Laboratories that run a microplate stacker need one box on the bench that powers its rack-handling robot and links one computer to the robot and the instruments around it. At present that takes a loose power brick and a tangle of adapters. The box is cabled once and then runs unattended, day and night. It must work on 115 V or 230 V mains.

Users must be able to clear dust and restore power after an electrical fault without opening the case. Only service staff open it, with one common hand tool, and it must show that it has been opened. It is wiped with 70% ethanol, and small spills land on top.

The robot's lead ends in a keyed M23 power plug, 5 + earth, with male pins. The mains cord ends in an IEC 60320 C13 connector.

The maker is an instrument builder with a general metal and plastics workshop. It has outside suppliers for castings, mouldings, machined and sheet parts, printing, finishing, electronics and catalogue goods.

| Item | Target or limit |
|---|---|
| Yearly volume | 200 |
| Robot supply | 48 V DC, 400 W continuous |
| Mains | 115 or 230 V, ±10%, 50/60 Hz |
| Data | one USB-B to the computer, one USB-A, five RS-485 ports on RJ45 |
| Overall size, with all that sticks out | 450 × 260 × 150 mm |
| Mass | 7 kg at most |
| Load on top | 100 N |
| Push on plugs | RJ45 30 N, USB 35 N, mains 60 N |
| Downward pull on robot socket | 100 N |
| Room | 10 to 40 °C |
| Openings into the case | none admits a 12 mm finger |
| Earth pin to touchable metal | 0.1 ohm at most |

The designer's answer:

**What the brief comes down to**

The robot takes 400 W / 48 V = 8.3 A. The data electronics and a fan add about 0.3 A, so the supply must give 8.6 A without rest. That is 414 W out. At 90.5% efficiency and a power factor of 0.95 it draws 414 / 0.905 / 0.95 = 482 VA. About 43 W is lost in the supply and up to 14 W on the board, so some 58 W must leave the box.

**Power, heat and layout**

1. **Buy the supply.** An enclosed 48 V, 10.5 A unit runs at 82% of its rating and takes 90 to 264 V with no selector. It measures 230 × 127 × 40.5 mm and sets the scale of the case.

2. **Put the data board partly above the supply.** The board is 180 × 76 mm, with every data socket on one long edge.
   - End to end, supply and board take 410 mm. With the fan and its spacer (22 mm), 23.5 mm for the exhaust, two walls and a 7 mm guard, that is 465.5 mm against a limit of 450.
   - Side by side they need a case at least 207 mm wide before any wiring gap. That fits, but it takes more bench and puts mains and data wiring at one level.
   - Stacked, the case is 200 × 400 × 120 mm. The board's shelf clears the supply by 26 mm.

3. **Blow filtered air through.** A sealed case has about 0.22 m² of walls and top. At roughly 5 W/m²K from inside air to room, 58 W would warm it by about 50 K. A 60 mm fan therefore blows in at one end through a foam pad, and the supply's own fan blows out at the other. If the pad and grille halve the fan's 41 m³/h, the rise is 58 / (0.33 × 20) = 9 K. This is an estimate still to be tested.

4. **Make the fan end safe with the filter off.** The pad lies against a grille cut in the wall, with 6.5 mm slots. The guard and pad come off after four screws from outside while the fan stays put. Both sets of screws use the same four tapped standoffs: the guard's enter 3 mm from outside and the fan's 3.7 mm from inside. The standoffs are 8 mm long, so the screws never meet. A 7 mm spacer carries the fan 0.5 mm clear of the standoff ends and closes the gap round the air stream.

**A case that is also the earth**

5. **Folded steel, 1.5 mm.** A moulding tool is hard to justify at 200 a year, and a plastic case would need a separate earth for each metal fitting. Aluminium would save about 2.6 kg, which the mass limit doesn't call for, and is a third as stiff. The floor and long walls are one tub. The end walls are separate and welded on, because inward flanges on all four walls would leave the press tool little room for the last bends. Open ends also let the nuts and studs be pressed in first.

6. **A flat lid on an inward flange.** The lid has no openings apart from its screw holes, but it is flat, so a small spill can stand on it. It is 2 mm steel over a 164 mm opening. A 100 N load at the centre bends it about 0.017 × 100 × 164² / 154,000 = 0.3 mm; 1.5 mm sheet would give 0.7 mm. Eight M4 screws hold it, all with a 2.5 mm hex key. A seal of brittle vinyl film over its edge shows opening, because it breaks up when lifted; plain polyester film would peel off whole.
   - On bare metal a standing pool could creep in to live parts. A gasket of soft sponge rubber strip, 12 × 2 mm, therefore lies between lid and flange, and a rubber-faced washer under each screw head.
   - The screws press the gasket to 1 mm. At a quarter squeeze it pushes back with up to 0.035 N/mm² × 12 mm = 0.42 N/mm. Over the widest gap between screws, 150 mm, a 50 mm band of the lid then bows about 5 × 0.42 × 150⁴ / (384 × 210,000 × 33) = 0.4 mm, which leaves the gasket pressed by 0.6 mm. Side screws 200 mm apart would let the lid bow 1.3 mm and open the joint, so they stand 130 mm apart.

7. **Bond by wire, not through paint.** The inlet's earth goes to a floor stud under a nut of its own. Further wires run from the stud to the supply, robot socket and lid. The lid's wire is 315 mm of 1.5 mm² copper, about 4 milliohm.

**Sockets that line up and take a push**

8. **A shelf that stands on the floor.** Three of the board's eight fixings lie above the supply, so pillars from the floor won't do. A 2 mm galvanised shelf, C-shaped in section, sets the socket height by its foot and is screwed to the port wall. The wall's screw holes leave 0.5 mm of play to centre the sockets in windows that have 0.6 mm all round. A 35 N push on the USB-B socket acts 68 mm above the lower wall screws, so the upper pair carries 35 × 68 / 38 = 63 N, most of it in the screw nearer the socket.

9. **One USB lead to the computer.** Two chained hubs on the board feed the USB-A socket and five USB to RS-485 channels.

10. **Mains entry as one bought module.** It holds the C14 inlet, a two-pole switch and a drawer with two 5 × 20 fuses that can be reached only with the cord out. Fuses are T3.15 A for 230 V and T6.3 A for 115 V. At the lowest mains, 482 VA / 103.5 V = 4.7 A, or 74% of the fuse.

11. **Robot socket on the opposite wall.** This keeps its thick lead away from the data leads. Pulled down with 100 N at 20 mm from the wall, it loads each upper M3 screw with about 100 × 20 / (2 × 22.9) = 44 N. Pulled at that point, the box doesn't tip: 100 N × 38 mm outside the feet is 3.8 N·m, against 61 N × 82 mm = 5.0 N·m if the weight is near the middle. But the lead pulls at the plug's tail, and beyond 5.0 N·m / 100 N − 18 mm = 32 mm from the wall the box tips. The lead must be anchored to the bench or the box held down; the buyer has still to be asked which.

**Making**

- **Tub and end walls:** laser cut, bent, TIG welded with filler, ground and powder coated. One thickness throughout, 18 mm flanges mitred with a gap, end walls lapped on the tub's ends, threads and earth points masked.
- **Lid:** laser cut, earth stud welded underneath by capacitor discharge, then coated. 5 mm holes for M4.
- **Shelf:** laser cut and bent twice; the zinc is its finish.
- **Spacer:** printed in nylon powder, with play round the standoffs and open holes.
- **Board:** four-layer FR4, sockets at the edge and screws near them.
- **Labels and seal:** cut from film with round outlines or corners, polyester for the labels and brittle vinyl for the seal.
- **Bought:** supply, fan, guard and pad, entry module, sockets, feet, gasket strip, resettable fuse, tie mounts and fasteners.

**Assembly**

1. Press in nuts, studs and standoffs. Weld on the end walls, dress and coat.
2. Fit feet and tie mounts, then spacer and fan from inside.
3. Fit the entry module and its earth wire, the robot socket and the supply. The supply's screws enter 3.5 mm into 4 mm threads, so they can't reach live parts.
4. Solder the sockets, screw the board to the shelf, slide the sockets into their windows and fit the wall screws.
5. Wire earth first, then mains and DC. Test.
6. Stick the gasket under the lid in four strips, butted tightly at the corners and punched for the screws. Plug in the lid's earth wire and screw on the lid, each screw a turn and a half past first touch. Apply labels and seal, then fit pad and guard.

**Check against the brief**

| Target | Verdict |
|---|---|
| 200 a year | met: no piece needs a mould of its own |
| 48 V, 400 W | met by rating: 10.5 A supply, 8.6 A needed; in a 40 °C room to be tested |
| Mains ±10% | met: 90 to 264 V supply; fuses must suit the mains |
| Data ports | sockets met, all seven fitted; signals to be tested |
| 450 × 260 × 150 mm | met: 407 × 230 × 135 mm over guard, sockets, rocker and screw heads |
| 7 kg | met: 6.2 kg |
| 100 N on top | met: the lid bends about 0.3 mm at the centre, and sinks by less than 1 mm more, as the gasket under it is only 1 mm thick when pressed; apart from the flanges, their nuts and the lid's own earth fittings, the highest part drawn below, the USB-B socket's lug, is 28 mm down |
| Push on plugs | wall screws met, with 63 N on M4 screws that each hold over 1 kN, and the mains module's flange bears on the wall; flex of the wall, clinch nuts, shelf and solder joints to be tested |
| 100 N on robot socket | screws met: 44 N each, on M3 that holds over 1 kN; tipping not met for a pull at the plug's tail until lead or box is anchored; flex of the wall to be tested |
| 10 to 40 °C, unattended | to be tested, against the supply's derating |
| 12 mm finger | met: 6.5 mm slots at most; socket mouths are closed behind |
| 0.1 ohm | to be tested on each box; the copper takes about 5 milliohm |
| Care from outside, one tool to open | met: pad and mains fuses come out from outside, the board's fuse resets once switched off and cool, and a 2.5 mm hex key opens the lid |
| Shows opening | met: the seal's brittle film breaks up when lifted; whether it outlasts wiping is to be tested |
| Ethanol and spills | ethanol to be tested; a pool standing on the lid meets sealed screw heads and a gasket pressed by about 0.6 mm or more, to be tested; what runs off down the walls, past fan, slots and sockets, is to be tested |

Trade-offs I accept, and the risks I don't:

- Nothing watches the case fan. If it stops, the supply's thermal cut-out is the only guard. Before release the box must be run at full load and 40 °C with that fan stopped; if the board overheats before the supply cuts out, a thermal switch must break the mains.
- The robot's 48 V branch has no fuse at its source and relies on the supply's current limit, which suits its leads. A faulty board could burn on that current, so its feed has a resettable fuse, 0.65 A and 60 V, soldered into the red wire at the supply and sleeved. At 60 °C it still holds about 0.4 A, against 0.3 A needed. It trips at 1.3 A, so a lasting fault gets about 62 W instead of 504 W. That can still scorch the board, though FR4 resists flame. A fault just below the trip current must therefore be run on a board in the closed case; if it flames, the feed needs an electronic current limiter.
- The robot must absorb its own braking energy. The buyer has yet to confirm that it does; if not, the 48 V branch needs a switched braking resistor.
- The shelf must come out before the supply can.
- Rubber feet hold about 0.7 × 61 = 43 N, so the box needs a steadying hand when any stiff plug goes in.

The model doesn't have the thermal switch, current limiter or braking resistor that the tests and the buyer's answer may call for, nor an anchor for the robot's lead or the box. The board feed's resettable fuse is part of its lead and isn't drawn.

design.py (build123d, millimetres) builds the pieces and their assembly, and ends with product, the parts list, where each made piece names the folder of its shop programs. Its other words: bodies: what moves as one, the first standing still; joins: how the copies of a body hold; joints: a tree, each at 0 in the pose drawn; after: joints that move first; holds_by: the pair that keeps a setting, or hand, or load; order: each copy with the way it comes from, and how far; show: about six seconds of the product at work; comes_out: pulls right out; yearly: how many are made in a year; spec: the ratings, loads, sizes and flows of such a product; harnesses: wires and cables with their ends, holds and runs, cut to length. Part 1 of 2:

FILE: design.py
"""Interface and power supply box for a microplate stacker."""
import math

from build123d import *


# Case: a folded tub and two end walls, welded on. The port wall is at +x and the fan wall at -y; heights are from the bench.
WIDTH, LENGTH, HEIGHT = 200, 400, 120
SHEET, BEND = 1.5, 1.5  # thickness and inside radius
EDGE = BEND + SHEET  # outside radius
DRESS = 2  # the welded corners are ground to this radius; the filler that closes their mitres is left out
FLANGE, MITRE = 18, 0.3  # the top flange of each wall, and how far each stops short of its mitre, for the weld
FOOT_D, FOOT_H, FOOT_SEAT = 15, 8, 2.2
BASE, FLOOR, RIM = FOOT_H, FOOT_H + SHEET, FOOT_H + HEIGHT
LID_T, LID_R, LID_INSET = 2, 5, 0.5
GASKET_T, GASKET_W, GASKET_INSET = 1, 12, 4  # sponge strip between flange and lid, pressed from 2 mm
LID_Z, LID_WASHER_T = RIM + GASKET_T, 1.5  # the lid's underside, and the sealing washers under its screw heads
SIDE_SCREWS = [(i * 90, j * 65) for i in (-1, 1) for j in (-1, 1)]  # close enough to keep the gasket pressed between them
END_X, END_Y = 75, 190
LID_SCREWS = SIDE_SCREWS + [(i * END_X, j * END_Y) for j in (-1, 1) for i in (-1, 1)]
FEET = [(i * 82, j * 182) for i in (-1, 1) for j in (-1, 1)]
CLEAR = {3: 3.4, 4: 4.5}  # clearance holes, by thread
SET_HOLE = 5  # for M4, with play to square the lid and to centre the sockets in their windows
NUT_H, WASHER_T = 3.2, 0.8  # M4
CLINCH = {3: (4.2, 6.3, 1.5), 4: (5.4, 7.9, 2)}  # shank, body, height
EARTH, STUD_D, LUG = (0, -140), 4, 0.8  # the earth stud, and the thickness of a lug on it
LID_EARTH, COLLAR, SEAT_T = (-50, -130), 1, 1.6  # the weld stud under the lid, its flange
TAB_ROOT, TAB_TIP = 8, 16  # the lid's earth tab, from the stud
VENT_Z, VENT_W, VENT_H, VENT_PITCH, VENTS = 45, 4, 50, 8, 14  # exhaust slots in the far wall, behind the supply's own fan

# Fan, 60 mm frame, and its filter guard
FAN_X, FAN_Z = 41.5, 43.5
FAN_S, FAN_PITCH = 60, 50
FAN_T, FAN_BORE, FAN_HUB = 15, 57, 29
FAN_HOLES = [(i * FAN_PITCH / 2, j * FAN_PITCH / 2) for i in (-1, 1) for j in (-1, 1)]
INTAKE_R, INTAKE_W, INTAKE_PITCH = 28, 6.5, 8  # ring slots in the wall
# Four standoffs in the wall are tapped through: the guard's screws enter from outside and the fan's from inside
POST_D, POST_L = 7.1, 8
SPACER_S, SPACER_T, SPACER_PLAY = 62, 7, 0.25  # the duct from wall to fan, round the standoffs
GUARD_T, GRILLE_T, GUARD_R, GUARD_BOSS = 7, 3.5, 4, 5.5
SLOT_OUT, SLOT_W, SLOT_PITCH, SLOT_BOW, SPOKE = 27, 4.2, 6.5, 30, 2.4
PAD_T, PAD_S, PAD_PLAY = GUARD_T - GRILLE_T, 55, 0.5  # it fills the guard's pocket unsqueezed

# Entry module: IEC 60320 C14 inlet, drawer for two IEC 60127 5 x 20 fuses, two-pole rocker
ENTRY_Y, ENTRY_Z = -167, 48
ENTRY_W, ENTRY_H, ENTRY_TOP, ENTRY_T, ENTRY_PITCH = 50, 64, 31, 3, 40
ENTRY_FACE = 5.5
ENTRY_CUT, ENTRY_PLAY, ENTRY_DEEP = (29, 59), 0.5, 24
INLET_UP, DRAWER_UP, ROCKER_UP = 18, 2.5, -17.5
INLET_DEEP, PIN_PITCH, TAB_L = 17, 14, 8
INLET_PINS = [(-PIN_PITCH / 2, INLET_UP - 2, 12), (PIN_PITCH / 2, INLET_UP - 2, 12), (0, INLET_UP + 2, 15)]  # x, y, length
TABS = {"L": (5, ROCKER_UP), "N": (-5, ROCKER_UP), "PE": (0, INLET_UP + 2)}
ENTRY_HOLES = [(-ENTRY_PITCH / 2, 0), (ENTRY_PITCH / 2, 0)]
DRAWER_W, DRAWER_H, DRAWER_L = 25, 11, 26
FUSE_D, FUSE_L, FUSE_PITCH = 5, 20, 12
ROCKER_W, ROCKER_H, ROCKER_TILT, BEZEL = 19, 13, 12, 0.8

# Supply, screwed to the floor from below; it draws air in at the terminals' end and blows it at the exhaust slots
SUPPLY_L, SUPPLY_W, SUPPLY_H, SUPPLY_STEP, SUPPLY_FAN = 230, 127, 40.5, 17, 36
SUPPLY_X, SUPPLY_Y = -25, 60
SUPPLY_HOLES, SCREW_IN = [(i * 75, j * 25) for i in (-1, 1) for j in (-1, 1)], 4
TERMINAL_PITCH, TERMINAL_Y, TERMINAL_Z = 9.5, -16.25, 28
TERMINALS = {name: TERMINAL_Y + (k - 4) * TERMINAL_PITCH for k, name in enumerate(("V1", "V2", "V3", "G1", "G2", "G3", "PE", "N", "L"))}
TERMINALS_W = len(TERMINALS) * TERMINAL_PITCH + 1.5
COVER_X, COVER_Z = SUPPLY_L / 2 - SUPPLY_STEP + 0.3, SUPPLY_H - 0.5  # the hinge of the terminals' cover

# Board, and its shelf, which stands on the floor and is held by the four wall screws
WALL_Y, WALL_Z, WALL_SCREWS = 54, 42, [(i * 86, j * 19) for i in (-1, 1) for j in (-1, 1)]
BOARD_W, BOARD_L, BOARD_T, BOARD_Z = 76, 180, 1.6, 84
BOARD_X, BOARD_Y, BOARD_TOP = WIDTH / 2 - 2.5 - BOARD_W / 2, WALL_Y, BOARD_Z + BOARD_T
BOARD_R, BOARD_HOLE = 2, 3.2
BOARD_HOLES = [(15, y) for y in (-84, -35, 10, 56, 84)] + [(-33, y) for y in (-84, 10, 84)]
DC_PLUG, FAN_PLUG = (-24, -83), (-5, -84)  # pin 1 of each
STANDOFF = 8
SHELF_W, SHELF_L, SHELF_FOOT, SHELF_R, SHELF_Z = 90, 206, 35, 3, BOARD_Z - STANDOFF
SHELF_T = 2  # also the inside radius of its bends
SHELF_H = SHELF_Z + SHELF_T - FLOOR
TIE_SLOT, TIE_BAR = (6, 2.5), 4  # a cable tie goes through a slot and round the bar at the shelf's edge
SHELF_TIES = [Location((TIE_BAR / 2 - SHELF_W, -55), -90), Location((-22, (TIE_BAR - SHELF_L) / 2))]  # the bars for board feed and fan lead

# Sockets: width, height and depth of each shell
FACE_X, WINDOW_PLAY = WIDTH / 2 - 0.5, 0.6
HOST_Y, HOST, HOST_TAB = -15, (12, 11, 16.5), 15.5
DEVICE_Y, DEVICE = 7.5, (14.5, 7, 14)
JACK_Y, JACK_PITCH, JACK = 30, 22.86, (16, 13.6, 15.8)
JACKS = [JACK_Y + k * JACK_PITCH for k in range(5)]
SKIN = 0.4  # the shells' metal
# Right half of each mouth
RJ45 = [(5.95, 2), (5.95, 8.9), (3.15, 8.9), (3.15, 11), (2.05, 11), (2.05, 12.6)]  # IEC 60603-7, latch up
USB_B = [(4.225, 1.6), (4.225, 7.8), (2.8, 9.38)]  # USB 2.0 series B, 8.45 x 7.78
USB_A = [(6.25, 0.94), (6.25, 6.06)]  # USB 2.0 series A, 12.5 x 5.12
# Pairs of legs: behind the mouth, apart, hole in the board
HOST_LEGS, DEVICE_LEGS, JACK_LEGS = [(10.3, 12.04, 2.33)], [(10.3, 13.14, 2.3)], [(5.46, 12.7, 3.25), (8.89, 16.26, 1.57)]

# Robot outlet, an M23 power socket on the back wall
OUTLET_Y, OUTLET_Z, OUTLET_PITCH, OUTLET_D, OUTLET_T = -160, 45, 19.8, 20, 3
OUTLET_HOLES = [(i * OUTLET_PITCH / 2, j * OUTLET_PITCH / 2) for i in (-1, 1) for j in (-1, 1)]
OUTLET_OUT, OUTLET_DEEP, OUTLET_RING = 20, 10, 5.5
OUTLET_BORE, OUTLET_WELL, INSERT_D, INSERT_FACE = 20, 14, 17, 17  # the plug's sleeve goes 12 in, between bore and insert
OUTLET_PLAY, OUTLET_WASHER = 0.4, 0.5

# Labels, left blank: middle (y, z) and size
FILM = 0.1
RATING, NOTICE, LEGEND = ((-94, 90.5), (70, 68)), ((-94, 36), (70, 36)), ((53.5, 75.5), (162, 13))
SEAL_Y, SEAL_D, SEAL_DROP, SEAL_R = 16.5, 18, 13.5, 0.5

TIE_T, TIE_H, TIE_OFF = 2.5, 5.5, 11  # a tie mount's foot and saddle, and from its stud to the bundle
FLOOR_TIES, WALL_TIE = [(14, -110), (-63, -110)], (-110, 80)  # their studs, in the floor and the back wall

PORT_WALL, BACK_WALL = Plane.YZ.offset(WIDTH / 2), Plane.YZ.offset(-WIDTH / 2)
FAN_WALL, HALF_TURN = Plane.XZ.offset(LENGTH / 2), Rot(0, 0, 180)
UP, DOWN = (Align.CENTER, Align.CENTER, Align.MIN), (Align.CENTER, Align.CENTER, Align.MAX)
STANDING = (Align.CENTER, Align.MIN)


def port_openings():
    with BuildSketch() as openings:
        with Locations((ENTRY_Y, ENTRY_Z)):
            RectangleRounded(*ENTRY_CUT, 2)
            with Locations(*ENTRY_HOLES):
                Circle(CLINCH[3][0] / 2)
        with Locations((WALL_Y, WALL_Z)), Locations(*WALL_SCREWS):
            Circle(SET_HOLE / 2)
        for y, w, h in [(HOST_Y, HOST[0], HOST_TAB), (DEVICE_Y, *DEVICE[:2])] + [(y, *JACK[:2]) for y in JACKS]:
            with Locations((y, BOARD_TOP + h / 2)):
                RectangleRounded(w + 2 * WINDOW_PLAY, h + 2 * WINDOW_PLAY, 1)
    return openings.sketch


def fan_openings():
    """A grille, which carries the pad, and keeps fingers out of the fan while the guard is off."""
    with BuildSketch() as openings:
        with Locations((FAN_X, FAN_Z)):
            for ring in range(3):
                Circle(INTAKE_R - ring * INTAKE_PITCH)
                Circle(INTAKE_R - ring * INTAKE_PITCH - INTAKE_W, mode=Mode.SUBTRACT)
            for angle in (45, -45):
                Rectangle(FAN_S, SPOKE, angle, mode=Mode.SUBTRACT)
            with Locations(*FAN_HOLES):
                Circle(POST_D / 2)
    return openings.sketch


def far_openings():
    with BuildSketch() as openings:
        with Locations((0, VENT_Z)), GridLocations(VENT_PITCH, 0, VENTS, 1):
            SlotOverall(VENT_H, VENT_W, rotation=90)
    return openings.sketch


def back_openings():
    with BuildSketch() as openings:
        with Locations((OUTLET_Y, OUTLET_Z)):
            Circle(OUTLET_D / 2 + OUTLET_PLAY)
            with Locations(*OUTLET_HOLES):
                Circle(CLEAR[3] / 2)
        with Locations(WALL_TIE):
            Circle(STUD_D / 2)
    return openings.sketch


def floor_openings():
    with BuildSketch() as openings:
        with Locations(*FEET):
            Circle(CLINCH[3][0] / 2)
        with Locations(EARTH, *FLOOR_TIES):
            Circle(STUD_D / 2)
        with Locations(Location((SUPPLY_X, SUPPLY_Y), -90)), Locations(*SUPPLY_HOLES):
            Circle(CLEAR[4] / 2)
    return openings.sketch


def top_flange(half, reach, nuts):
    """A mitred flange and its bend, whose ends run out by reach to the wall's ends. In the wall's frame: +y up, +z out."""
    start, flat = half - MITRE, FLANGE - EDGE
    with BuildPart() as flange:
        with BuildSketch():
            with Locations((0, BEND + SHEET / 2)):
                Rectangle(2 * (half + FLANGE), SHEET)
        revolve(axis=Axis.X, revolution_arc=90)
        for angle in range(0, 91, 15):
            with BuildSketch(Plane.XY.rotated((angle, 0, 0))):
                with Locations((0, BEND + SHEET / 2)):
                    Rectangle(2 * (start + (MITRE + reach) * angle / 90), SHEET + 1)
        loft(mode=Mode.INTERSECT)
        with BuildSketch(Plane.XZ.offset(-EDGE)):
            Polygon((start, 0), (-start, 0), (flat - start, -flat), (start - flat, -flat), align=None)
            with Locations(*[(along, EDGE - inset) for along, inset in nuts]):
                Circle(CLINCH[4][0] / 2, mode=Mode.SUBTRACT)
        extrude(amount=SHEET)
    return Pos(0, RIM - EDGE, -EDGE) * flange.part


def make_tub():
    """Floor and long walls."""
    flange = PORT_WALL.location * top_flange(LENGTH / 2 - EDGE, BEND, [(y, WIDTH / 2 - x) for x, y in SIDE_SCREWS if x > 0])
    walls = [(PORT_WALL, port_openings()), (BACK_WALL, back_openings()), (Plane.XY.offset(BASE), floor_openings())]
    with BuildPart() as tub:
        with BuildSketch(Plane.XZ):
            with Locations((0, BASE + HEIGHT / 2)):
                RectangleRounded(WIDTH, HEIGHT, EDGE)
                RectangleRounded(WIDTH - 2 * SHEET, HEIGHT - 2 * SHEET, BEND, mode=Mode.SUBTRACT)
        extrude(amount=LENGTH / 2 - SHEET, both=True)
        split(bisect_by=Plane.XY.offset(RIM - EDGE), keep=Keep.BOTTOM)
        add([flange, HALF_TURN * flange])
        for plane, openings in walls:
            extrude(plane * openings, amount=SHEET, both=True, mode=Mode.SUBTRACT)
    return tub.part


def end_wall(openings):
    """It lies on the tub's cut end, and closes the corners. Origin: on its outside at bench level, with +z out and +y up."""
    flange = top_flange(WIDTH / 2 - EDGE, EDGE, [(i * END_X, LENGTH / 2 - END_Y) for i in (-1, 1)])
    with BuildPart() as dressed:
        with BuildSketch():
            with Locations((0, BASE)):
                RectangleRounded(WIDTH, HEIGHT + FLANGE, EDGE, align=STANDING)
        extrude(amount=-2 * FLANGE)
        fillet(dressed.edges().group_by(Axis.Z)[-1], DRESS)
    with BuildPart() as wall:
        with BuildSketch():
            Rectangle(WIDTH + FLANGE, RIM - EDGE, align=STANDING)
            add(openings, mode=Mode.SUBTRACT)
        extrude(amount=-SHEET)
        add(flange)
        add(dressed.part, mode=Mode.INTERSECT)
    return wall.part


def make_fan_wall():
    return end_wall(fan_openings())


def make_far_wall():
    return end_wall(far_openings())


def make_lid():
    with BuildPart() as lid:
        with BuildSketch():
            RectangleRounded(WIDTH - 2 * LID_INSET, LENGTH - 2 * LID_INSET, LID_R)
            with Locations(*LID_SCREWS):
                Circle(SET_HOLE / 2, mode=Mode.SUBTRACT)
        extrude(amount=LID_T)
    return lid.part


def tie_slots():
    with BuildSketch() as slots:
        with Locations(*SHELF_TIES), Locations((0, (TIE_BAR + TIE_SLOT[1]) / 2)):
            SlotOverall(*TIE_SLOT)
    return slots.sketch


def make_shelf():
    """Its foot sets the sockets at the height of their windows; its leg lies on bare patches of the port wall, which earth it.
    Origin: the leg's outside, the top's underside."""
    t, low, slots = SHELF_T, SHELF_T - SHELF_H, tie_slots()
    with BuildPart() as shelf:
        with BuildSketch(Plane.XZ) as section:
            Polygon((0, t), (-SHELF_W, t), (-SHELF_W, 0), (-t, 0), (-t, low + t), (-SHELF_FOOT, low + t), (-SHELF_FOOT, low), (0, low), align=None)
            fillet(section.vertices().group_by(Axis.X)[-2], t)
            fillet(section.vertices().group_by(Axis.X)[-1], 2 * t)
        extrude(amount=SHELF_L / 2, both=True)
        fillet(shelf.edges().filter_by(lambda e: math.isclose(e.length, t)), SHELF_R)
        with BuildSketch():
            with Locations((BOARD_X - WIDTH / 2 + SHEET, 0)), Locations(*BOARD_HOLES):
                Circle(CLINCH[3][0] / 2)
            add(slots)
        extrude(amount=t, mode=Mode.SUBTRACT)
        with BuildSketch(Plane.YZ):
            with Locations((0, WALL_Z - SHELF_Z)), Locations(*WALL_SCREWS):
                Circle(CLINCH[4][0] / 2)
        extrude(amount=-t, mode=Mode.SUBTRACT)
    return shelf.part


def make_spacer():
    with BuildPart() as spacer:
        with BuildSketch():
            RectangleRounded(SPACER_S, SPACER_S, GUARD_R)
            Circle(FAN_BORE / 2, mode=Mode.SUBTRACT)
            with Locations(*FAN_HOLES):
                Circle(POST_D / 2 + SPACER_PLAY, mode=Mode.SUBTRACT)
        extrude(amount=SPACER_T)
    return spacer.part


def make_board():
    with BuildPart() as board:
        with BuildSketch():
            RectangleRounded(BOARD_W, BOARD_L, BOARD_R)
            with Locations(*BOARD_HOLES):
                Circle(BOARD_HOLE / 2, mode=Mode.SUBTRACT)
            for sockets, legs in (([HOST_Y], HOST_LEGS), ([DEVICE_Y], DEVICE_LEGS), (JACKS, JACK_LEGS)):
                for behind, pitch, hole in legs:
                    with Locations(*[(FACE_X - behind - BOARD_X, y - BOARD_Y) for y in sockets]), GridLocations(0, pitch, 1, 2):
                        Circle(hole / 2, mode=Mode.SUBTRACT)
        extrude(amount=BOARD_T)
    return board.part


def label_outline(size):
    with BuildSketch() as outline:
        RectangleRounded(*size, 1)
    return outline.sketch


def make_label(size):
    outline = label_outline(size)
    with BuildPart() as label:
        extrude(outline, amount=FILM)
    return label.part


def make_sticker():
    """A disc, folded over the lid's edge. Origin: where the planes of port wall and lid meet."""
    fold, arc = SEAL_DROP - SEAL_D / 2, math.pi / 2 * (SEAL_R + FILM / 2)
    with BuildPart() as sticker:
        for plane, start, keep in ((Plane((0, 0, -SEAL_R), (0, 1, 0), (1, 0, 0)), fold, Align.MAX), (Plane((-SEAL_R, 0, 0), (0, 1, 0), (0, 0, 1)), fold + arc, Align.MIN)):
            with BuildSketch(plane):
                with Locations((0, -start)):
                    Circle(SEAL_D / 2)
                Rectangle(SEAL_D, SEAL_D, align=(Align.CENTER, keep), mode=Mode.INTERSECT)
            extrude(amount=FILM)
        with BuildSketch(Plane.XZ):
            with Locations((-SEAL_R, -SEAL_R)):
                Circle(SEAL_R + FILM)
                Circle(SEAL_R, mode=Mode.SUBTRACT)
                Rectangle(1, 1, align=Align.MIN, mode=Mode.INTERSECT)
        extrude(amount=math.sqrt((SEAL_D / 2) ** 2 - (fold + arc / 2) ** 2), both=True)
    return sticker.part


# Bought units. Those in a wall have their origin on its outside, with +z pointing out and +y up.

def make_entry():
    floor = ENTRY_FACE - INLET_DEEP
    with BuildPart() as entry:
        with BuildSketch() as flange:
            a, b, c = ENTRY_TOP / 2, ENTRY_H / 2, ENTRY_W / 2 + 0.2
            Polygon((a, -b), (c, 0), (a, b), (-a, b), (-c, 0), (-a, -b), align=None)
            fillet(flange.vertices(), 3.5)
        extrude(amount=ENTRY_T)
        with BuildSketch():
            RectangleRounded(ENTRY_CUT[0], ENTRY_CUT[1] + 1, 2)
        extrude(amount=ENTRY_FACE)
        chamfer(entry.edges().group_by(Axis.Z)[-1], 0.5)
        with BuildSketch():
            RectangleRounded(ENTRY_CUT[0] - 2 * ENTRY_PLAY, ENTRY_CUT[1] - 2 * ENTRY_PLAY, 2)
        extrude(amount=-ENTRY_DEEP)
        with BuildSketch(Plane.XY.offset(ENTRY_FACE)) as mouth:  # IEC 60320 C14
            with Locations((0, INLET_UP)):
                Polygon((-12.3, -8.3), (12.3, -8.3), (12.3, 3.3), (7.3, 8.3), (-7.3, 8.3), (-12.3, 3.3), align=None)
            fillet(mouth.vertices(), 1.5)
        extrude(amount=floor - ENTRY_FACE, mode=Mode.SUBTRACT)
        with Locations((0, DRAWER_UP, ENTRY_FACE)):
            Box(DRAWER_W + 0.4, DRAWER_H + 0.4, DRAWER_L, align=DOWN, mode=Mode.SUBTRACT)
            with Locations((0, DRAWER_H / 2 + 1)):
                Box(7, 3, 2, align=DOWN, mode=Mode.SUBTRACT)  # a screwdriver reaches the catch from the inlet
        with Locations((0, ROCKER_UP, ENTRY_FACE)):
            Box(ROCKER_W + 5, ROCKER_H + 7, BEZEL, align=UP)
            Box(ROCKER_W + 0.4, ROCKER_H + 0.8, 16, mode=Mode.SUBTRACT)
        with Locations((0, 0, ENTRY_T)), Locations(*ENTRY_HOLES):
            CounterSinkHole(CLEAR[3] / 2, 3, counter_sink_angle=90)
    return entry.part


def make_entry_contacts():
    """Inlet pins and 4.8 mm tabs; fuses and switch lie between them, inside the module."""
    with BuildPart() as contacts:
        for x, y, length in INLET_PINS:
            with Locations((x, y, ENTRY_FACE - INLET_DEEP)):
                Box(2, 4, length, align=UP)
        chamfer(contacts.edges().filter_by(Axis.X).filter_by_position(Axis.Z, 0, ENTRY_FACE), 0.8)
        with Locations((0, 0, -ENTRY_DEEP)), Locations(*TABS.values()):
            Box(0.8, 4.8, TAB_L, align=DOWN)
    return contacts.part


def make_rocker():
    """Origin: its pivot."""
    with BuildPart() as rocker:
        with BuildSketch(Plane.YZ):
            with BuildLine():
                h = ROCKER_H / 2
                ThreePointArc((0.4 - h, 2.4), (0, 1.8), (h - 0.4, 2.4))
                Polyline((h - 0.4, 2.4), (h, 0), (h - 1.5, -5), (1.5 - h, -5), (-h, 0), (0.4 - h, 2.4))
            make_face()
        extrude(amount=ROCKER_W / 2, both=True)
    return rocker.part


def make_drawer():
    """Origin: the middle of its face."""
    with BuildPart() as drawer:
        Box(DRAWER_W, DRAWER_H, DRAWER_L, align=DOWN)
        with Locations((0, DRAWER_H / 2, 0)):
            Box(7, 2.4, 1.2, align=DOWN, mode=Mode.SUBTRACT)
        with BuildSketch():
            RectangleRounded(9, 5, 0.8)
        extrude(amount=-0.3, mode=Mode.SUBTRACT)
        with Locations((0, 0, -DRAWER_L)), GridLocations(FUSE_PITCH, 0, 2, 1):
            Cylinder(FUSE_D / 2, FUSE_L, align=UP, mode=Mode.SUBTRACT)
            Box(FUSE_D - 1, DRAWER_H, FUSE_L, align=UP, mode=Mode.SUBTRACT)
    return drawer.part


def make_fuse():
    with BuildPart() as fuse:
        Cylinder(FUSE_D / 2 - 0.2, FUSE_L, align=UP)
        with Locations((0, 0, 0), (0, 0, FUSE_L - 5)):
            Cylinder(FUSE_D / 2, 5, align=UP)
    return fuse.part


def guard_slots():
    """Four rows of bowed slots in each quarter, between diagonal spokes."""
    with BuildSketch() as quarter:
        with Locations((0, -SLOT_BOW)):
            for row in range(4):
                Circle(SLOT_BOW + SLOT_OUT - row * SLOT_PITCH)
                Circle(SLOT_BOW + SLOT_OUT - row * SLOT_PITCH - SLOT_W, mode=Mode.SUBTRACT)
        with Locations((0, SPOKE / math.sqrt(2))):
            Polygon((0, 0), (FAN_S, FAN_S), (-FAN_S, FAN_S), align=None, mode=Mode.INTERSECT)
        with Locations((0, SLOT_OUT - SLOT_W / 2)):
            Rectangle(SPOKE, SLOT_PITCH, mode=Mode.SUBTRACT)
        with Locations(*FAN_HOLES):
            Circle(GUARD_BOSS, mode=Mode.SUBTRACT)
        fillet(quarter.vertices(), 0.8)
    with BuildSketch() as slots:
        with PolarLocations(0, 4):
            add(quarter.sketch)
    return slots.sketch


def pad_outline(play):
    with BuildSketch() as outline:
        Rectangle(PAD_S + 2 * play, PAD_S + 2 * play)
        with Locations(*FAN_HOLES):
            Circle(GUARD_BOSS - play, mode=Mode.SUBTRACT)
        fillet(outline.vertices(), 1)
    return outline.sketch


def make_guard():
    slots, pocket = guard_slots(), pad_outline(PAD_PLAY)
    with BuildPart() as guard:
        with BuildSketch():
            RectangleRounded(FAN_S, FAN_S, GUARD_R)
        extrude(amount=GUARD_T)
        chamfer(guard.edges().group_by(Axis.Z)[-1], 0.3)
        extrude(pocket, amount=GUARD_T - GRILLE_T, mode=Mode.SUBTRACT)
        extrude(Plane.XY.offset(GUARD_T) * slots, amount=-GRILLE_T, mode=Mode.SUBTRACT)
        with Locations((0, 0, GUARD_T)), Locations(*FAN_HOLES):
            CounterSinkHole(CLEAR[4] / 2, 4, counter_sink_angle=90)
    return guard.part


def make_pad():
    outline = pad_outline(0)
    with BuildPart() as pad:
        extrude(outline, amount=PAD_T)
    return pad.part


def make_fan_frame():
    """Origin: the middle of the outlet face; the air flows toward -z and the leads leave at +y."""
    with BuildPart() as frame:
        with BuildSketch():
            RectangleRounded(FAN_S, FAN_S, 4.2)
            Circle(FAN_BORE / 2, mode=Mode.SUBTRACT)
            with Locations(*FAN_HOLES):
                Circle(2.15, mode=Mode.SUBTRACT)
        extrude(amount=FAN_T)
        with BuildSketch():
            Circle(FAN_HUB / 2)
            with PolarLocations((FAN_BORE + FAN_HUB) / 4, 3, start_angle=90):
                Rectangle((FAN_BORE - FAN_HUB) / 2 + 2, 3.8)
        extrude(amount=2.4)
    return frame.part


def make_fan_rotor():
    low, high, tip = 2.8, FAN_T - 0.5, FAN_BORE / 2 - 0.8
    with BuildPart() as blade:
        for r, lean in ((FAN_HUB / 2 - 2.5, 48), (tip + 2, 28)):
            with BuildSketch(Plane.YZ.offset(r)):
                with Locations((0, (low + high) / 2)):
                    Rectangle((high - low - 2) / math.sin(math.radians(lean)), 1, lean)
        loft()
        Cylinder(tip, FAN_T, align=UP, mode=Mode.INTERSECT)
    with BuildPart() as rotor:
        with Locations((0, 0, low)):
            Cylinder(FAN_HUB / 2, high - low, align=UP)
        fillet(rotor.edges().group_by(Axis.Z)[-1], 1.2)
        with PolarLocations(0, 7):
            add(blade.part)
    return rotor.part


def make_supply():
    """Origin: the middle of its base, with the terminals at +x. Air enters by the holes in the top, and leaves by the fan in the other end."""
    edge = SUPPLY_L / 2 - SUPPLY_STEP
    with BuildPart() as supply:
        Box(SUPPLY_L, SUPPLY_W, 1.5, align=UP)
        with Locations((-SUPPLY_STEP / 2, 0)):
            Box(SUPPLY_L - SUPPLY_STEP, SUPPLY_W, SUPPLY_H, align=UP)
        with Locations((edge + SUPPLY_STEP / 2 - 1, TERMINAL_Y)):
            Box(SUPPLY_STEP - 2, TERMINALS_W, TERMINAL_Z, align=UP)
            with GridLocations(0, TERMINAL_PITCH, 1, len(TERMINALS) + 1):
                Box(SUPPLY_STEP - 2, 1.5, SUPPLY_H - 5, align=UP)  # barriers between the screw terminals
        with Locations(*[(edge + SUPPLY_STEP / 2, y, TERMINAL_Z) for y in TERMINALS.values()]):
            Cylinder(3.3, 2.5, align=UP)
        with Locations(Plane.YZ.offset(edge)), Locations((SUPPLY_W / 2 - 5, SUPPLY_H / 2)):
            Cylinder(2.5, 4, align=UP)  # trims the output
        with BuildSketch(Plane.XY.offset(SUPPLY_H)):
            with Locations((edge - 25, 0)), GridLocations(8, 8, 5, 13):
                Circle(2.5)
        extrude(amount=-1, mode=Mode.SUBTRACT)
        with BuildSketch(Plane.YZ.offset(-SUPPLY_L / 2)):
            with Locations((-SUPPLY_X, SUPPLY_H / 2)):
                for ring in range(3):
                    Circle(SUPPLY_FAN / 2 - 5 * ring)
                    Circle(SUPPLY_FAN / 2 - 5 * ring - 3.5, mode=Mode.SUBTRACT)
                for angle in (0, 90):
                    Rectangle(SUPPLY_FAN + 1, 2, angle, mode=Mode.SUBTRACT)
        extrude(amount=1, mode=Mode.SUBTRACT)
        with Locations(*SUPPLY_HOLES):
            Cylinder(2, SCREW_IN, align=UP, mode=Mode.SUBTRACT)
    return supply.part


def make_terminal_cover():
    with BuildPart() as cover:
        with Locations((SUPPLY_L / 2, TERMINAL_Y, COVER_Z)):
            for length, height in ((SUPPLY_L / 2 - COVER_X, 1.2), (1.2, 7)):
                Box(length, TERMINALS_W, height, align=(Align.MAX, Align.CENTER, Align.MAX))
    return cover.part


def socket_shell(size, opening, legs, tab=0):
    """A socket's metal shell. Origin: its mouth, on the board's top."""
    w, h, deep = size
    with BuildPart() as shell:
        with BuildSketch():
            Rectangle(w, h, align=STANDING)
        extrude(amount=-deep)
        with BuildSketch(Plane.XY.offset(-SKIN)):
            with Locations((0, SKIN)):
                Rectangle(w - 2 * SKIN, h - 2 * SKIN, align=STANDING)
        extrude(amount=2 * SKIN - deep, mode=Mode.SUBTRACT)
        extrude(opening, amount=-SKIN, mode=Mode.SUBTRACT)
        for behind, pitch, hole in legs:  # the contact pins between them are left out
            with BuildSketch(Plane.XZ.offset(-0.3)):
                with Locations((0, -behind)), GridLocations(pitch, 0, 2, 1):
                    Circle(hole / 2 - 0.2)
            extrude(amount=3)
        if tab:  # a lug for the plug's locking screw
            with BuildSketch() as lug:
                Polygon((-w / 2, h), (w / 2, h), (w / 4, tab), (-w / 4, tab), align=None)
                fillet(lug.vertices().group_by(Axis.Y)[-1], 3)
                with Locations((0, tab - 2.3)):
                    Circle(1.1, mode=Mode.SUBTRACT)
            extrude(amount=-1)
    return shell.part


def socket_body(size, opening, depth, tongue=None):
    """The insulator in a socket's shell."""
    w, h, deep = size
    with BuildPart() as body:
        with Locations((0, h / 2, -SKIN)):
            Box(w - 2 * SKIN, h - 2 * SKIN, deep - 2 * SKIN, align=DOWN)
        extrude(opening, amount=-depth, mode=Mode.SUBTRACT)
        if tongue:
            with Locations((0, tongue[0], -depth)):
                Box(*tongue[1:], depth - 0.6, align=UP)
    return body.part


def mouth(half):
    """An opening, from the points of its right half."""
    with BuildSketch() as opening:
        Polygon(*half, *[(-x, y) for x, y in reversed(half)], align=None)
    return opening.sketch


def make_jack_shell():
    return socket_shell(JACK, mouth(RJ45), JACK_LEGS)


def make_jack_body():
    return socket_body(JACK, mouth(RJ45), 14)


def make_host_shell():
    return socket_shell(HOST, mouth(USB_B), HOST_LEGS, HOST_TAB)


def make_host_body():
    return socket_body(HOST, mouth(USB_B), 8.9, (5.5, 5.6, 3.2))


def make_device_shell():
    return socket_shell(DEVICE, mouth(USB_A), DEVICE_LEGS)


def make_device_body():
    return socket_body(DEVICE, mouth(USB_A), 8.9, (4.5, 11.1, 1.85))


def make_outlet_shell():
    with BuildPart() as shell:
        with BuildSketch():
            RectangleRounded(26, 26, 3)
            with Locations(*OUTLET_HOLES):
                Circle(1.5, mode=Mode.SUBTRACT)
        extrude(amount=OUTLET_T)
        Cylinder(11.5, OUTLET_OUT, align=UP)  # M23 x 1, for the plug's lock ring
        Cylinder(OUTLET_D / 2, OUTLET_DEEP, align=DOWN)
        Hole(INSERT_D / 2)
        with BuildSketch(Plane.XY.offset(OUTLET_OUT)):
            Circle(OUTLET_BORE / 2)
            with Locations((0, OUTLET_BORE / 2)):
                Rectangle(2, 1.6, mode=Mode.SUBTRACT)  # key, for the groove in the plug's sleeve
        extrude(amount=-OUTLET_WELL, mode=Mode.SUBTRACT)
    return shell.part


def make_outlet_insert():
    """M23 power pattern of six poles, for 2 mm pins: five round one."""
    with BuildPart() as insert:
        with Locations((0, 0, -OUTLET_DEEP)):
            Cylinder(INSERT_D / 2, OUTLET_DEEP + INSERT_FACE, align=UP)
        chamfer(insert.edges().group_by(Axis.Z)[-1], 0.5)
        with Locations((0, 0, INSERT_FACE)):
            Hole(1, 10)
            with PolarLocations(OUTLET_RING, 5, start_angle=90):
                Hole(1, 10)
    return insert.part


def make_foot():
    with BuildPart() as foot:
        Cone(6.25, FOOT_D / 2, FOOT_H, align=DOWN)
        fillet(foot.edges().group_by(Axis.Z)[0], 1)
        Hole(1.65)
        with Locations((0, 0, -FOOT_SEAT)):
            Cylinder(3.4, FOOT_H, align=DOWN, mode=Mode.SUBTRACT)
            Cylinder(4.2, 1, align=UP, mode=Mode.SUBTRACT)
    return foot.part


def make_tie_mount():
    """Origin: its stud. The bundle lies along x."""
    with BuildPart() as mount:
        with BuildSketch():
            with Locations((0, TIE_OFF / 2)):
                RectangleRounded(10, TIE_OFF + 10, 2)
            Circle(CLEAR[4] / 2, mode=Mode.SUBTRACT)
        extrude(amount=TIE_T)
        with Locations((0, TIE_OFF)):
            Box(8, 6, TIE_H, align=UP)
        with Locations((0, TIE_OFF, TIE_T)):
            Box(4, 6, 1.8, align=UP, mode=Mode.SUBTRACT)
    return mount.part


def make_earth_tab():
    """Origin: its eye. The blade, 6.3 x 0.8 to IEC 61210, points along x."""
    with BuildPart() as tab:
        with BuildSketch():
            Circle(4)
            Rectangle(TAB_TIP, 6.3, align=(Align.MIN, Align.CENTER))
            Circle(2.15, mode=Mode.SUBTRACT)
        extrude(amount=LUG)
    return tab.part


def make_gasket():
    """As pressed by the lid, with its four strips drawn as one."""
    inner = GASKET_INSET + GASKET_W
    with BuildPart() as gasket:
        with BuildSketch():
            Rectangle(WIDTH - 2 * GASKET_INSET, LENGTH - 2 * GASKET_INSET)
            Rectangle(WIDTH - 2 * inner, LENGTH - 2 * inner, mode=Mode.SUBTRACT)
            with Locations(*LID_SCREWS):
                Circle(SET_HOLE / 2, mode=Mode.SUBTRACT)
        extrude(amount=GASKET_T)
    return gasket.part


# Fasteners

def make_ring(bore, outside, height):  # the lock washers' teeth are left out
    with BuildPart() as ring:
        Cylinder(outside / 2, height, align=UP)
        Hole(bore / 2)
    return ring.part


def make_button_screw(length):
    with BuildPart() as screw:
        with BuildSketch(Plane.XZ):
            with BuildLine():
                Polyline((1.55, 2.2), (0, 2.2), (0, -length), (2, -length), (2, 0), (3.8, 0), (3.8, 0.35))
                RadiusArc((3.8, 0.35), (1.55, 2.2), -4.2)
            make_face()
        revolve()
        with BuildSketch(Plane.XY.offset(2.2)):
            RegularPolygon(1.25, 6, major_radius=False)
        extrude(amount=-1.4, mode=Mode.SUBTRACT)
    return screw.part


def make_countersunk_screw(d, length):
    with BuildPart() as screw:
        Cone(d / 2, d, d / 2, align=DOWN)
        Cylinder(d / 2, length, align=DOWN)
        with BuildSketch():
            RegularPolygon(d / 4 + 0.25, 6, major_radius=False)
        extrude(amount=-0.45 * d, mode=Mode.SUBTRACT)
    return screw.part


def make_pan_screw(length):
    with BuildPart() as screw:
        Cylinder(2.8, 2.4, align=UP)
        fillet(screw.edges().group_by(Axis.Z)[-1], 1.3)
        Cylinder(1.5, length, align=DOWN)
        with Locations((0, 0, 2.4)):
            for angle in (0, 90):
                Box(3, 0.7, 1.5, rotation=(0, 0, angle), align=DOWN, mode=Mode.SUBTRACT)
    return screw.part


def make_clinch_nut(d):
    shank, body, height = CLINCH[d]
    with BuildPart() as nut:
        Cylinder(body / 2, height, align=UP)
        Cylinder(shank / 2, 0.9, align=DOWN)
        Hole(d / 2)
    return nut.part


def make_nut(locking=False):
    with BuildPart() as nut:
        with BuildSketch():
            RegularPolygon(3.5, 6, major_radius=False)
        extrude(amount=NUT_H)
        if locking:
            Cylinder(3.3, 5, align=UP)
        Hole(2)
    return nut.part


def make_stud(length):
    with BuildPart() as stud:
        Cylinder(STUD_D / 2, length, align=UP)
        chamfer(stud.edges().group_by(Axis.Z)[-1], 0.45)
    return stud.part


def make_weld_stud():
    with BuildPart() as stud:
        Cylinder(2.75, COLLAR, align=UP)
        Cylinder(STUD_D / 2, 12, align=UP)
        chamfer(stud.edges().group_by(Axis.Z)[-1], 0.45)
    return stud.part

# Places
FLIP = Rot(180, 0, 0)
AT_FAN = FAN_WALL.location * Pos(FAN_X, FAN_Z)
AT_SPACER = AT_FAN * Pos(0, 0, -SHEET - SPACER_T)
FAN_BACK = AT_SPACER * Pos(0, 0, -FAN_T)
AT_ENTRY = PORT_WALL.location * Pos(ENTRY_Y, ENTRY_Z)
AT_DRAWER = AT_ENTRY * Pos(0, DRAWER_UP, ENTRY_FACE)
AT_ROCKER = AT_ENTRY * Pos(0, ROCKER_UP, ENTRY_FACE + BEZEL) * Rot(ROCKER_TILT, 0, 0)  # switched on
AT_OUTLET = BACK_WALL.location * Pos(OUTLET_Y, OUTLET_Z) * Rot(0, 180, 0)
AT_BOARD = Pos(BOARD_X, BOARD_Y, BOARD_Z)
AT_HOST, AT_DEVICE, *AT_JACKS = [Plane.YZ.offset(FACE_X).location * Pos(y, BOARD_TOP) for y in (HOST_Y, DEVICE_Y, *JACKS)]
AT_WALL_SCREWS = [PORT_WALL.location * Pos(WALL_Y + y, WALL_Z + z) for y, z in WALL_SCREWS]
AT_SUPPLY = Pos(SUPPLY_X, SUPPLY_Y, FLOOR) * Rot(0, 0, -90)
AT_SHELF = Pos(WIDTH / 2 - SHEET, BOARD_Y, SHELF_Z)
AT_EARTH, AT_LID_EARTH = Pos(*EARTH, FLOOR), Pos(*LID_EARTH, LID_Z) * FLIP
AT_TAB = AT_LID_EARTH * Pos(0, 0, SEAT_T + WASHER_T + LUG)
AT_TIES = [place * Rot(0, 0, -90) for place in (*[Pos(x, y, FLOOR) for x, y in FLOOR_TIES], BACK_WALL.location * Pos(*WALL_TIE, SHEET))]

if __name__ == "__main__":
    button, pan, nut_m3, nut_m4 = make_button_screw(8), make_pan_screw(6), make_clinch_nut(3), make_clinch_nut(4)
    guard_screw, entry_screw, lock_nut = make_countersunk_screw(4, 10), make_countersunk_screw(3, 8), make_nut(locking=True)
    foot, foot_washer, standoff, mount = make_foot(), make_ring(3.3, 8.4, 1), make_ring(3, CLINCH[3][0], STANDOFF), make_tie_mount()
    jack_shell, jack_body, fuse, toothed = make_jack_shell(), make_jack_body(), make_fuse(), make_ring(4.3, 8, LUG)
    supply_screw, outlet_screw, outlet_washer = make_button_screw(5), make_pan_screw(5), make_ring(3.2, 6, OUTLET_WASHER)
    fan_screw, post, washer, tie_stud = make_button_screw(20), make_ring(4, POST_D, POST_L), make_ring(4.3, 9, WASHER_T), make_stud(12)
    lid_screw, lid_washer = make_button_screw(10), make_ring(4.3, 10, LID_WASHER_T)
    assembly = Compound(children=[
        Pos(0, 0, 0) * make_tub(),  # Tub-1
        FAN_WALL.location * make_fan_wall(),  # Fan wall-1
        HALF_TURN * FAN_WALL.location * make_far_wall(),  # Far wall-1
        Pos(0, 0, LID_Z) * make_lid(),  # Lid-1
        Pos(0, 0, RIM) * make_gasket(),  # Lid gasket-1
        *[Pos(x, y, RIM - SHEET) * FLIP * nut_m4 for x, y in LID_SCREWS],  # Clinch nut M4
        *[place * Pos(0, 0, -SHEET - SHELF_T) * FLIP * nut_m4 for place in AT_WALL_SCREWS],  # Clinch nut M4
        *[Pos(x, y, LID_Z + LID_T) * lid_washer for x, y in LID_SCREWS],  # Lid washer
        *[Pos(x, y, LID_Z + LID_T + LID_WASHER_T) * lid_screw for x, y in LID_SCREWS],  # Lid screw
        *[Pos(x, y, FLOOR) * nut_m3 for x, y in FEET],  # Clinch nut M3
        *[AT_ENTRY * Pos(x, y, -SHEET) * FLIP * nut_m3 for x, y in ENTRY_HOLES],  # Clinch nut M3
        *[Pos(x, y, BASE) * foot for x, y in FEET],  # Foot
        *[Pos(x, y, BASE - FOOT_SEAT) * foot_washer for x, y in FEET],  # Foot washer
        *[Pos(x, y, BASE - FOOT_SEAT) * FLIP * pan for x, y in FEET],  # Foot screw
        Pos(*EARTH, BASE) * make_stud(20),  # Earth stud-1
        AT_EARTH * toothed,  # Toothed washer-1
        AT_EARTH * Pos(0, 0, 2 * LUG) * make_nut(),  # Earth nut-1
        AT_EARTH * Pos(0, 0, 6 * LUG + NUT_H) * washer,  # Earth washer-1
        AT_EARTH * Pos(0, 0, 6 * LUG + NUT_H + WASHER_T) * lock_nut,  # Earth lock nut-1
        AT_LID_EARTH * make_weld_stud(),  # Lid stud-1
        AT_LID_EARTH * make_ring(6.4, 12, SEAT_T),  # Seat washer-1
        AT_LID_EARTH * Pos(0, 0, SEAT_T) * washer,  # Earth washer-2
        AT_TAB * Pos(0, 0, -LUG) * toothed,  # Toothed washer-2
        AT_TAB * make_earth_tab(),  # Earth tab-1
        AT_TAB * Pos(0, 0, LUG) * lock_nut,  # Earth lock nut-2
        *[place * Pos(0, 0, -SHEET) * tie_stud for place in AT_TIES],  # Tie stud
        *[place * mount for place in AT_TIES],  # Tie mount
        *[place * Pos(0, 0, TIE_T) * lock_nut for place in AT_TIES],  # Tie nut
        *[AT_FAN * Pos(x, y) * FLIP * post for x, y in FAN_HOLES],  # Fan standoff
        AT_FAN * make_guard(),  # Fan guard-1
        AT_FAN * make_pad(),  # Filter pad-1
        *[AT_FAN * Pos(x, y, GUARD_T) * guard_screw for x, y in FAN_HOLES],  # Guard screw
        AT_SPACER * make_spacer(),  # Fan spacer-1
        FAN_BACK * make_fan_frame(),  # Fan frame-1
        FAN_BACK * make_fan_rotor(),  # Fan rotor-1
        *[FAN_BACK * Pos(x, y) * FLIP * washer for x, y in FAN_HOLES],  # Fan washer
        *[FAN_BACK * Pos(x, y, -WASHER_T) * FLIP * fan_screw for x, y in FAN_HOLES],  # Fan screw
        AT_ENTRY * make_entry(),  # Entry module-1
        AT_ENTRY * make_entry_contacts(),  # Entry contacts-1
        AT_ROCKER * make_rocker(),  # Rocker-1
        AT_DRAWER * make_drawer(),  # Fuse drawer-1
        *[AT_DRAWER * Pos(i * FUSE_PITCH / 2, 0, -DRAWER_L) * fuse for i in (-1, 1)],  # Fuse
        *[AT_ENTRY * Pos(x, y, ENTRY_T) * entry_screw for x, y in ENTRY_HOLES],  # Entry screw
        AT_OUTLET * make_outlet_shell(),  # Outlet shell-1
        AT_OUTLET * make_outlet_insert(),  # Outlet insert-1
        *[AT_OUTLET * Pos(x, y, -SHEET) * FLIP * outlet_washer for x, y in OUTLET_HOLES],  # Outlet washer
        *[AT_OUTLET * Pos(x, y, -SHEET - OUTLET_WASHER) * FLIP * outlet_screw for x, y in OUTLET_HOLES],  # Outlet screw
        AT_SUPPLY * make_supply(),  # Power supply-1
        AT_SUPPLY * make_terminal_cover(),  # Terminal cover-1
        *[AT_SUPPLY * Pos(x, y, -SHEET) * FLIP * supply_screw for x, y in SUPPLY_HOLES],  # Supply screw
        *[place * button for place in AT_WALL_SCREWS],  # Wall screw
        AT_SHELF * make_shelf(),  # Shelf-1
        *[AT_BOARD * Pos(x, y, -STANDOFF) * standoff for x, y in BOARD_HOLES],  # Standoff
        AT_BOARD * make_board(),  # Interface board-1
        *[AT_BOARD * Pos(x, y, BOARD_T) * pan for x, y in BOARD_HOLES],  # Board screw
        AT_HOST * make_host_shell(),  # USB-B shell-1
        AT_HOST * make_host_body(),  # USB-B socket-1
        AT_DEVICE * make_device_shell(),  # USB-A shell-1
        AT_DEVICE * make_device_body(),  # USB-A socket-1
        *[place * jack_shell for place in AT_JACKS],  # RJ45 shell
        *[place * jack_body for place in AT_JACKS],  # RJ45 jack
        PORT_WALL.location * Pos(*RATING[0]) * make_label(RATING[1]),  # Rating label-1
        PORT_WALL.location * Pos(*NOTICE[0]) * make_label(NOTICE[1]),  # Notice label-1
        PORT_WALL.location * Pos(*LEGEND[0]) * make_label(LEGEND[1]),  # Legend label-1
        Pos(WIDTH / 2, SEAL_Y, LID_Z + LID_T) * make_sticker(),  # Tamper sticker-1
    ])


def copies(name, count, first=1):
    return [f"{name}-{k}" for k in range(first, first + count)]


def at(place, x=0, y=0, z=0):
    return [round(v, 2) for v in (place * Pos(x, y, z)).position]


def thread(male, d, pitch, start, end):
    return {"male": male, "d": d, "pitch": pitch, "from": list(start), "to": list(end)}


def step(put, way=None, travel=30):
    return {"put": [put] if isinstance(put, str) else put, **({"from": way, "travel": travel} if way else {})}


def from_inside(put, *moves):
    """It comes down through the open top, and then makes these moves in reverse."""
    return {"put": put, "path": [*moves, [0, 0, HEIGHT + 10]]}


def terminals(*names):
    pins = {name: at(AT_SUPPLY, (SUPPLY_L - SUPPLY_STEP) / 2, TERMINALS[name], TERMINAL_Z + 1) for name in names}
    return {"on": "Power supply-1", "by": "ring M3.5", "at": pins[names[0]], "out": NY, "row": PZ, "pins": pins}


def tabs(*names):
    pins = {name: at(AT_ENTRY, *TABS[name], -ENTRY_DEEP - 1) for name in names}
    return {"on": "Entry contacts-1", "by": "spade 4.8", "at": pins[names[0]], "out": NX, "pins": pins}


def earth_lug(height, out):
    return {"on": "Earth stud-1", "by": "ring M4", "at": at(AT_EARTH, z=height), "out": out, "row": PZ}


def tie(k, along, bundle):
    return {"tie": f"Tie mount-{k}", "at": at(AT_TIES[k - 1], 0, TIE_OFF, TIE_H + bundle / 2), "along": along}


def shelf_tie(k, along, bundle):
    return {"tie": "Shelf-1", "at": at(AT_SHELF * SHELF_TIES[k - 1], z=SHELF_T + bundle / 2), "along": along}


def unit(name, material, finish, grams, **more):
    return {"bought": name, "material": material, "finish": finish, "grams": grams, **more}


PX, NX, PY, NY, PZ, NZ = [1, 0, 0], [-1, 0, 0], [0, 1, 0], [0, -1, 0], [0, 0, 1], [0, 0, -1]
PAINT = "#d3d5cd paint"
ENTRY_UNIT = "IEC appliance inlet C14 with two-pole switch and two-fuse drawer, prewired, 10 A 250 V, screwed"
FAN_UNIT = "axial fan 60 x 60 x 15, 12 V 1.9 W, 41 m3/h, 80 Pa, ball bearings, with leads"
GUARD_UNIT = "moulded filter guard for a 60 mm fan, with its washable pad of 30 ppi open-cell foam"
FOOT_UNIT = "rubber foot 15 x 8 with steel washer, for an M3 screw"
OUTLET_UNIT = "M23 power flange socket, keyed, 5 + PE, female crimp contacts, 28 A, prewired with three 2.5 mm2 leads"
# At full load it draws 504 W / 0.905 / 0.95 = 586 VA of the box's 600: 2.55 A at 230 V and 5.1 A at 115 V, 81% of the fuses' ratings
SUPPLY_UNIT = "enclosed power supply 48 V 504 W, 10.5 A, 230 x 127 x 40.5, 90 to 264 V input with PFC, current limit and thermal cut-out"
JACK_UNIT, HOST_UNIT, DEVICE_UNIT = "RJ45 board jack, shielded, latch up", "USB-B board socket with locking lug", "USB-A board socket"
SOCKETS = [("USB-B shell-1", "USB-B socket-1"), ("USB-A shell-1", "USB-A socket-1"), *zip(copies("RJ45 shell", 5), copies("RJ45 jack", 5))]
LEADS = {name: at(AT_OUTLET * Rot(0, 0, 72 * k), 0, OUTLET_RING, -OUTLET_DEEP) for name, k in (("PE", 0), ("V", 2), ("G", 3))}
LABELS = ["Rating label-1", "Notice label-1", "Legend label-1"]

product = {
    "name": "Stacker interface and power supply box",
    "yearly": 200,
    "pieces": {
        "Tub": {"folder": "tub", "material": "steel DC01", "finish": PAINT},
        "Fan wall": {"folder": "fan_wall", "material": "steel DC01", "finish": PAINT},
        "Far wall": {"folder": "far_wall", "material": "steel DC01", "finish": PAINT},
        "Lid": {"folder": "lid", "material": "steel DC01", "finish": PAINT},
        "Shelf": {"folder": "shelf", "material": "galvanised steel DX51D", "finish": "zinc steel"},
        "Fan spacer": {"folder": "spacer", "material": "PA12", "finish": "black plastic"},
        "Interface board": {"folder": "board", "material": "FR4", "finish": "green"},
        "Rating label": {"folder": "rating_label", "material": "PET", "finish": "#e6e4e6 plastic"},
        "Notice label": {"folder": "notice_label", "material": "PET", "finish": "#e6e4e6 plastic"},
        "Legend label": {"folder": "legend_label", "material": "PET", "finish": "#d2d1c0 plastic"},
        "Tamper sticker": {"folder": "sticker", "material": "PVC", "finish": "#ece4e4 plastic"},  # brittle film, which breaks up when lifted
        "Clinch nut M4": {"bought": "CLINCH M4"},
        "Clinch nut M3": {"bought": "CLINCH M3"},
        "Lid screw": {"bought": "ISO7380 M4x10", "finish": "stainless steel"},
        "Lid washer": unit("sealing washer for M4, 10 x 1.5, stainless steel with bonded rubber face", "stainless steel", "stainless steel", 0.5),
        "Lid gasket": unit("self-adhesive strip of soft closed-cell EPDM sponge, 12 x 2", "rubber", "black rubber", 4),
        "Wall screw": {"bought": "ISO7380 M4x8", "finish": "stainless steel"},
        "Foot screw": {"bought": "ISO7045 M3x6"},
        "Board screw": {"bought": "ISO7045 M3x6"},
        "Supply screw": {"bought": "ISO7380 M4x5"},
        "Outlet screw": {"bought": "ISO7045 M3x5"},
        "Outlet washer": unit("DIN6798 A3.2 toothed lock washer", "steel", "zinc steel", 0.1),
        "Guard screw": unit("DIN7991 M4x10 countersunk socket screw", "stainless steel", "stainless steel", 1.1, threads=[thread(True, 4, 0.7, (0, 0, -2), (0, 0, -10))]),
        "Entry screw": unit("DIN7991 M3x8 countersunk socket screw", "stainless steel", "stainless steel", 0.5, threads=[thread(True, 3, 0.5, (0, 0, -1.5), (0, 0, -8))]),
        "Fan standoff": {"bought": f"STANDOFF M4x{POST_L}"},
        "Fan screw": {"bought": "ISO7380 M4x20"},
        "Fan washer": {"bought": "ISO7089 M4"},
        "Earth stud": {"bought": "STUD M4x20"},
        "Lid stud": unit("weld stud M4 x 12, ISO 13918 PT, steel 4.8, copper plated", "mild steel S235", "copper plated steel", 1.05, threads=[thread(True, 4, 0.7, (0, 0, 2), (0, 0, 12))]),
        "Seat washer": {"bought": "ISO7089 M6"},
        "Earth washer": {"bought": "ISO7089 M4"},
        "Earth tab": unit("earth tab 6.3 x 0.8 with M4 eye", "brass, tin plated", "tin", 0.7),
        "Toothed washer": unit("DIN6798 A4.3 toothed lock washer", "steel", "zinc steel", 0.2),
        "Earth nut": {"bought": "ISO4032 M4"},
        "Earth lock nut": {"bought": "ISO10511 M4"},
        "Standoff": {"bought": f"STANDOFF M3x{STANDOFF}"},
        "Foot": unit(FOOT_UNIT, "rubber", "black rubber", 1.23),
        "Foot washer": unit(FOOT_UNIT, "zinc steel", "zinc steel", 0.37),
        "Tie mount": unit("screw-down cable tie mount 21 x 10, for M4", "pa6", "white plastic", 0.7),
        "Tie stud": {"bought": "STUD M4x12"},
        "Tie nut": {"bought": "ISO10511 M4"},
        "Fan guard": unit(GUARD_UNIT, "pa6", "black plastic", 11),
        "Filter pad": unit(GUARD_UNIT, "foam", "#a5a29b foam", 0.3),
        "Fan frame": unit(FAN_UNIT, "pbt, glass-filled", "black plastic", 24.4),
        "Fan rotor": unit(FAN_UNIT, "pbt, glass-filled, on a steel ring magnet", "dark grey plastic", 16.8),
        "Entry module": unit(ENTRY_UNIT, "pa6", "black plastic", 32),
        "Entry contacts": unit(ENTRY_UNIT, "brass, nickel plated", "nickel", 3.5),
        "Rocker": unit(ENTRY_UNIT, "pa6", "black plastic", 1.5),
        "Fuse drawer": unit(ENTRY_UNIT, "pa6", "black plastic", 4),
        "Fuse": unit("fuse 5 x 20, T3.15 A 250 V", "glass", "nickel", 1),  # T6.3 A on 115 V mains; nothing else changes
        # Its barrel also has an M23 x 1 thread, for the lock ring of the robot's own plug
        "Outlet shell": unit(OUTLET_UNIT, "zinc alloy, nickel plated", "nickel", 30, threads=[thread(False, 3, 0.5, (x, y, 0), (x, y, OUTLET_T)) for x, y in OUTLET_HOLES]),
        "Outlet insert": unit(OUTLET_UNIT, "pbt", "black plastic", 10),
        "Terminal cover": unit(SUPPLY_UNIT, "pc", "clear", 2.6),
        "Power supply": unit(SUPPLY_UNIT, "aluminium", "aluminium", 1300, threads=[thread(False, 4, 0.7, (x, y, 0), (x, y, SCREW_IN)) for x, y in SUPPLY_HOLES]),
        "USB-B shell": unit(HOST_UNIT, "brass, nickel plated", "nickel", 2.5),
        "USB-B socket": unit(HOST_UNIT, "pbt", "black plastic", 2),
        "USB-A shell": unit(DEVICE_UNIT, "brass, nickel plated", "nickel", 1.5),
        "USB-A socket": unit(DEVICE_UNIT, "pbt", "black plastic", 1),
        "RJ45 shell": unit(JACK_UNIT, "brass, nickel plated", "nickel", 2),
        "RJ45 jack": unit(JACK_UNIT, "pbt", "black plastic", 2.5),
    },
    "bodies": {"case": ["Tub-1"], "rocker": ["Rocker-1"], "rotor": ["Fan rotor-1"], "drawer": ["Fuse drawer-1", *copies("Fuse", 2)], "cover": ["Terminal cover-1"]},
    "joins": [
        *[[c, "Tub-1", "weld"] for c in ("Fan wall-1", "Far wall-1")],  # TIG with filler from outside, all round and across the mitres
        *[[c, "Tub-1", "press"] for c in copies("Clinch nut M4", 4) + copies("Clinch nut M3", 6) + copies("Tie stud", 3) + ["Earth stud-1"]],
        *[[c, "Fan wall-1", "press"] for c in copies("Clinch nut M4", 2, 5) + copies("Fan standoff", 4)],
        *[[c, "Far wall-1", "press"] for c in copies("Clinch nut M4", 2, 7)],
        *[[c, "Shelf-1", "press"] for c in copies("Standoff", len(BOARD_HOLES)) + copies("Clinch nut M4", 4, 9)],
        ["Lid stud-1", "Lid-1", "weld"],  # by capacitor discharge, which leaves no mark outside
        *[[shell, "Interface board-1", "solder"] for shell, _ in SOCKETS],
        *[[c, "Tub-1", "glue"] for c in LABELS + ["Tamper sticker-1"]],
        ["Tamper sticker-1", "Lid-1", "glue"],
        ["Lid gasket-1", "Lid-1", "glue"],
        *[[c, "Fuse drawer-1", "snap"] for c in copies("Fuse", 2)],  # they slide into the bought drawer's sprung clips and stay by friction
    ],
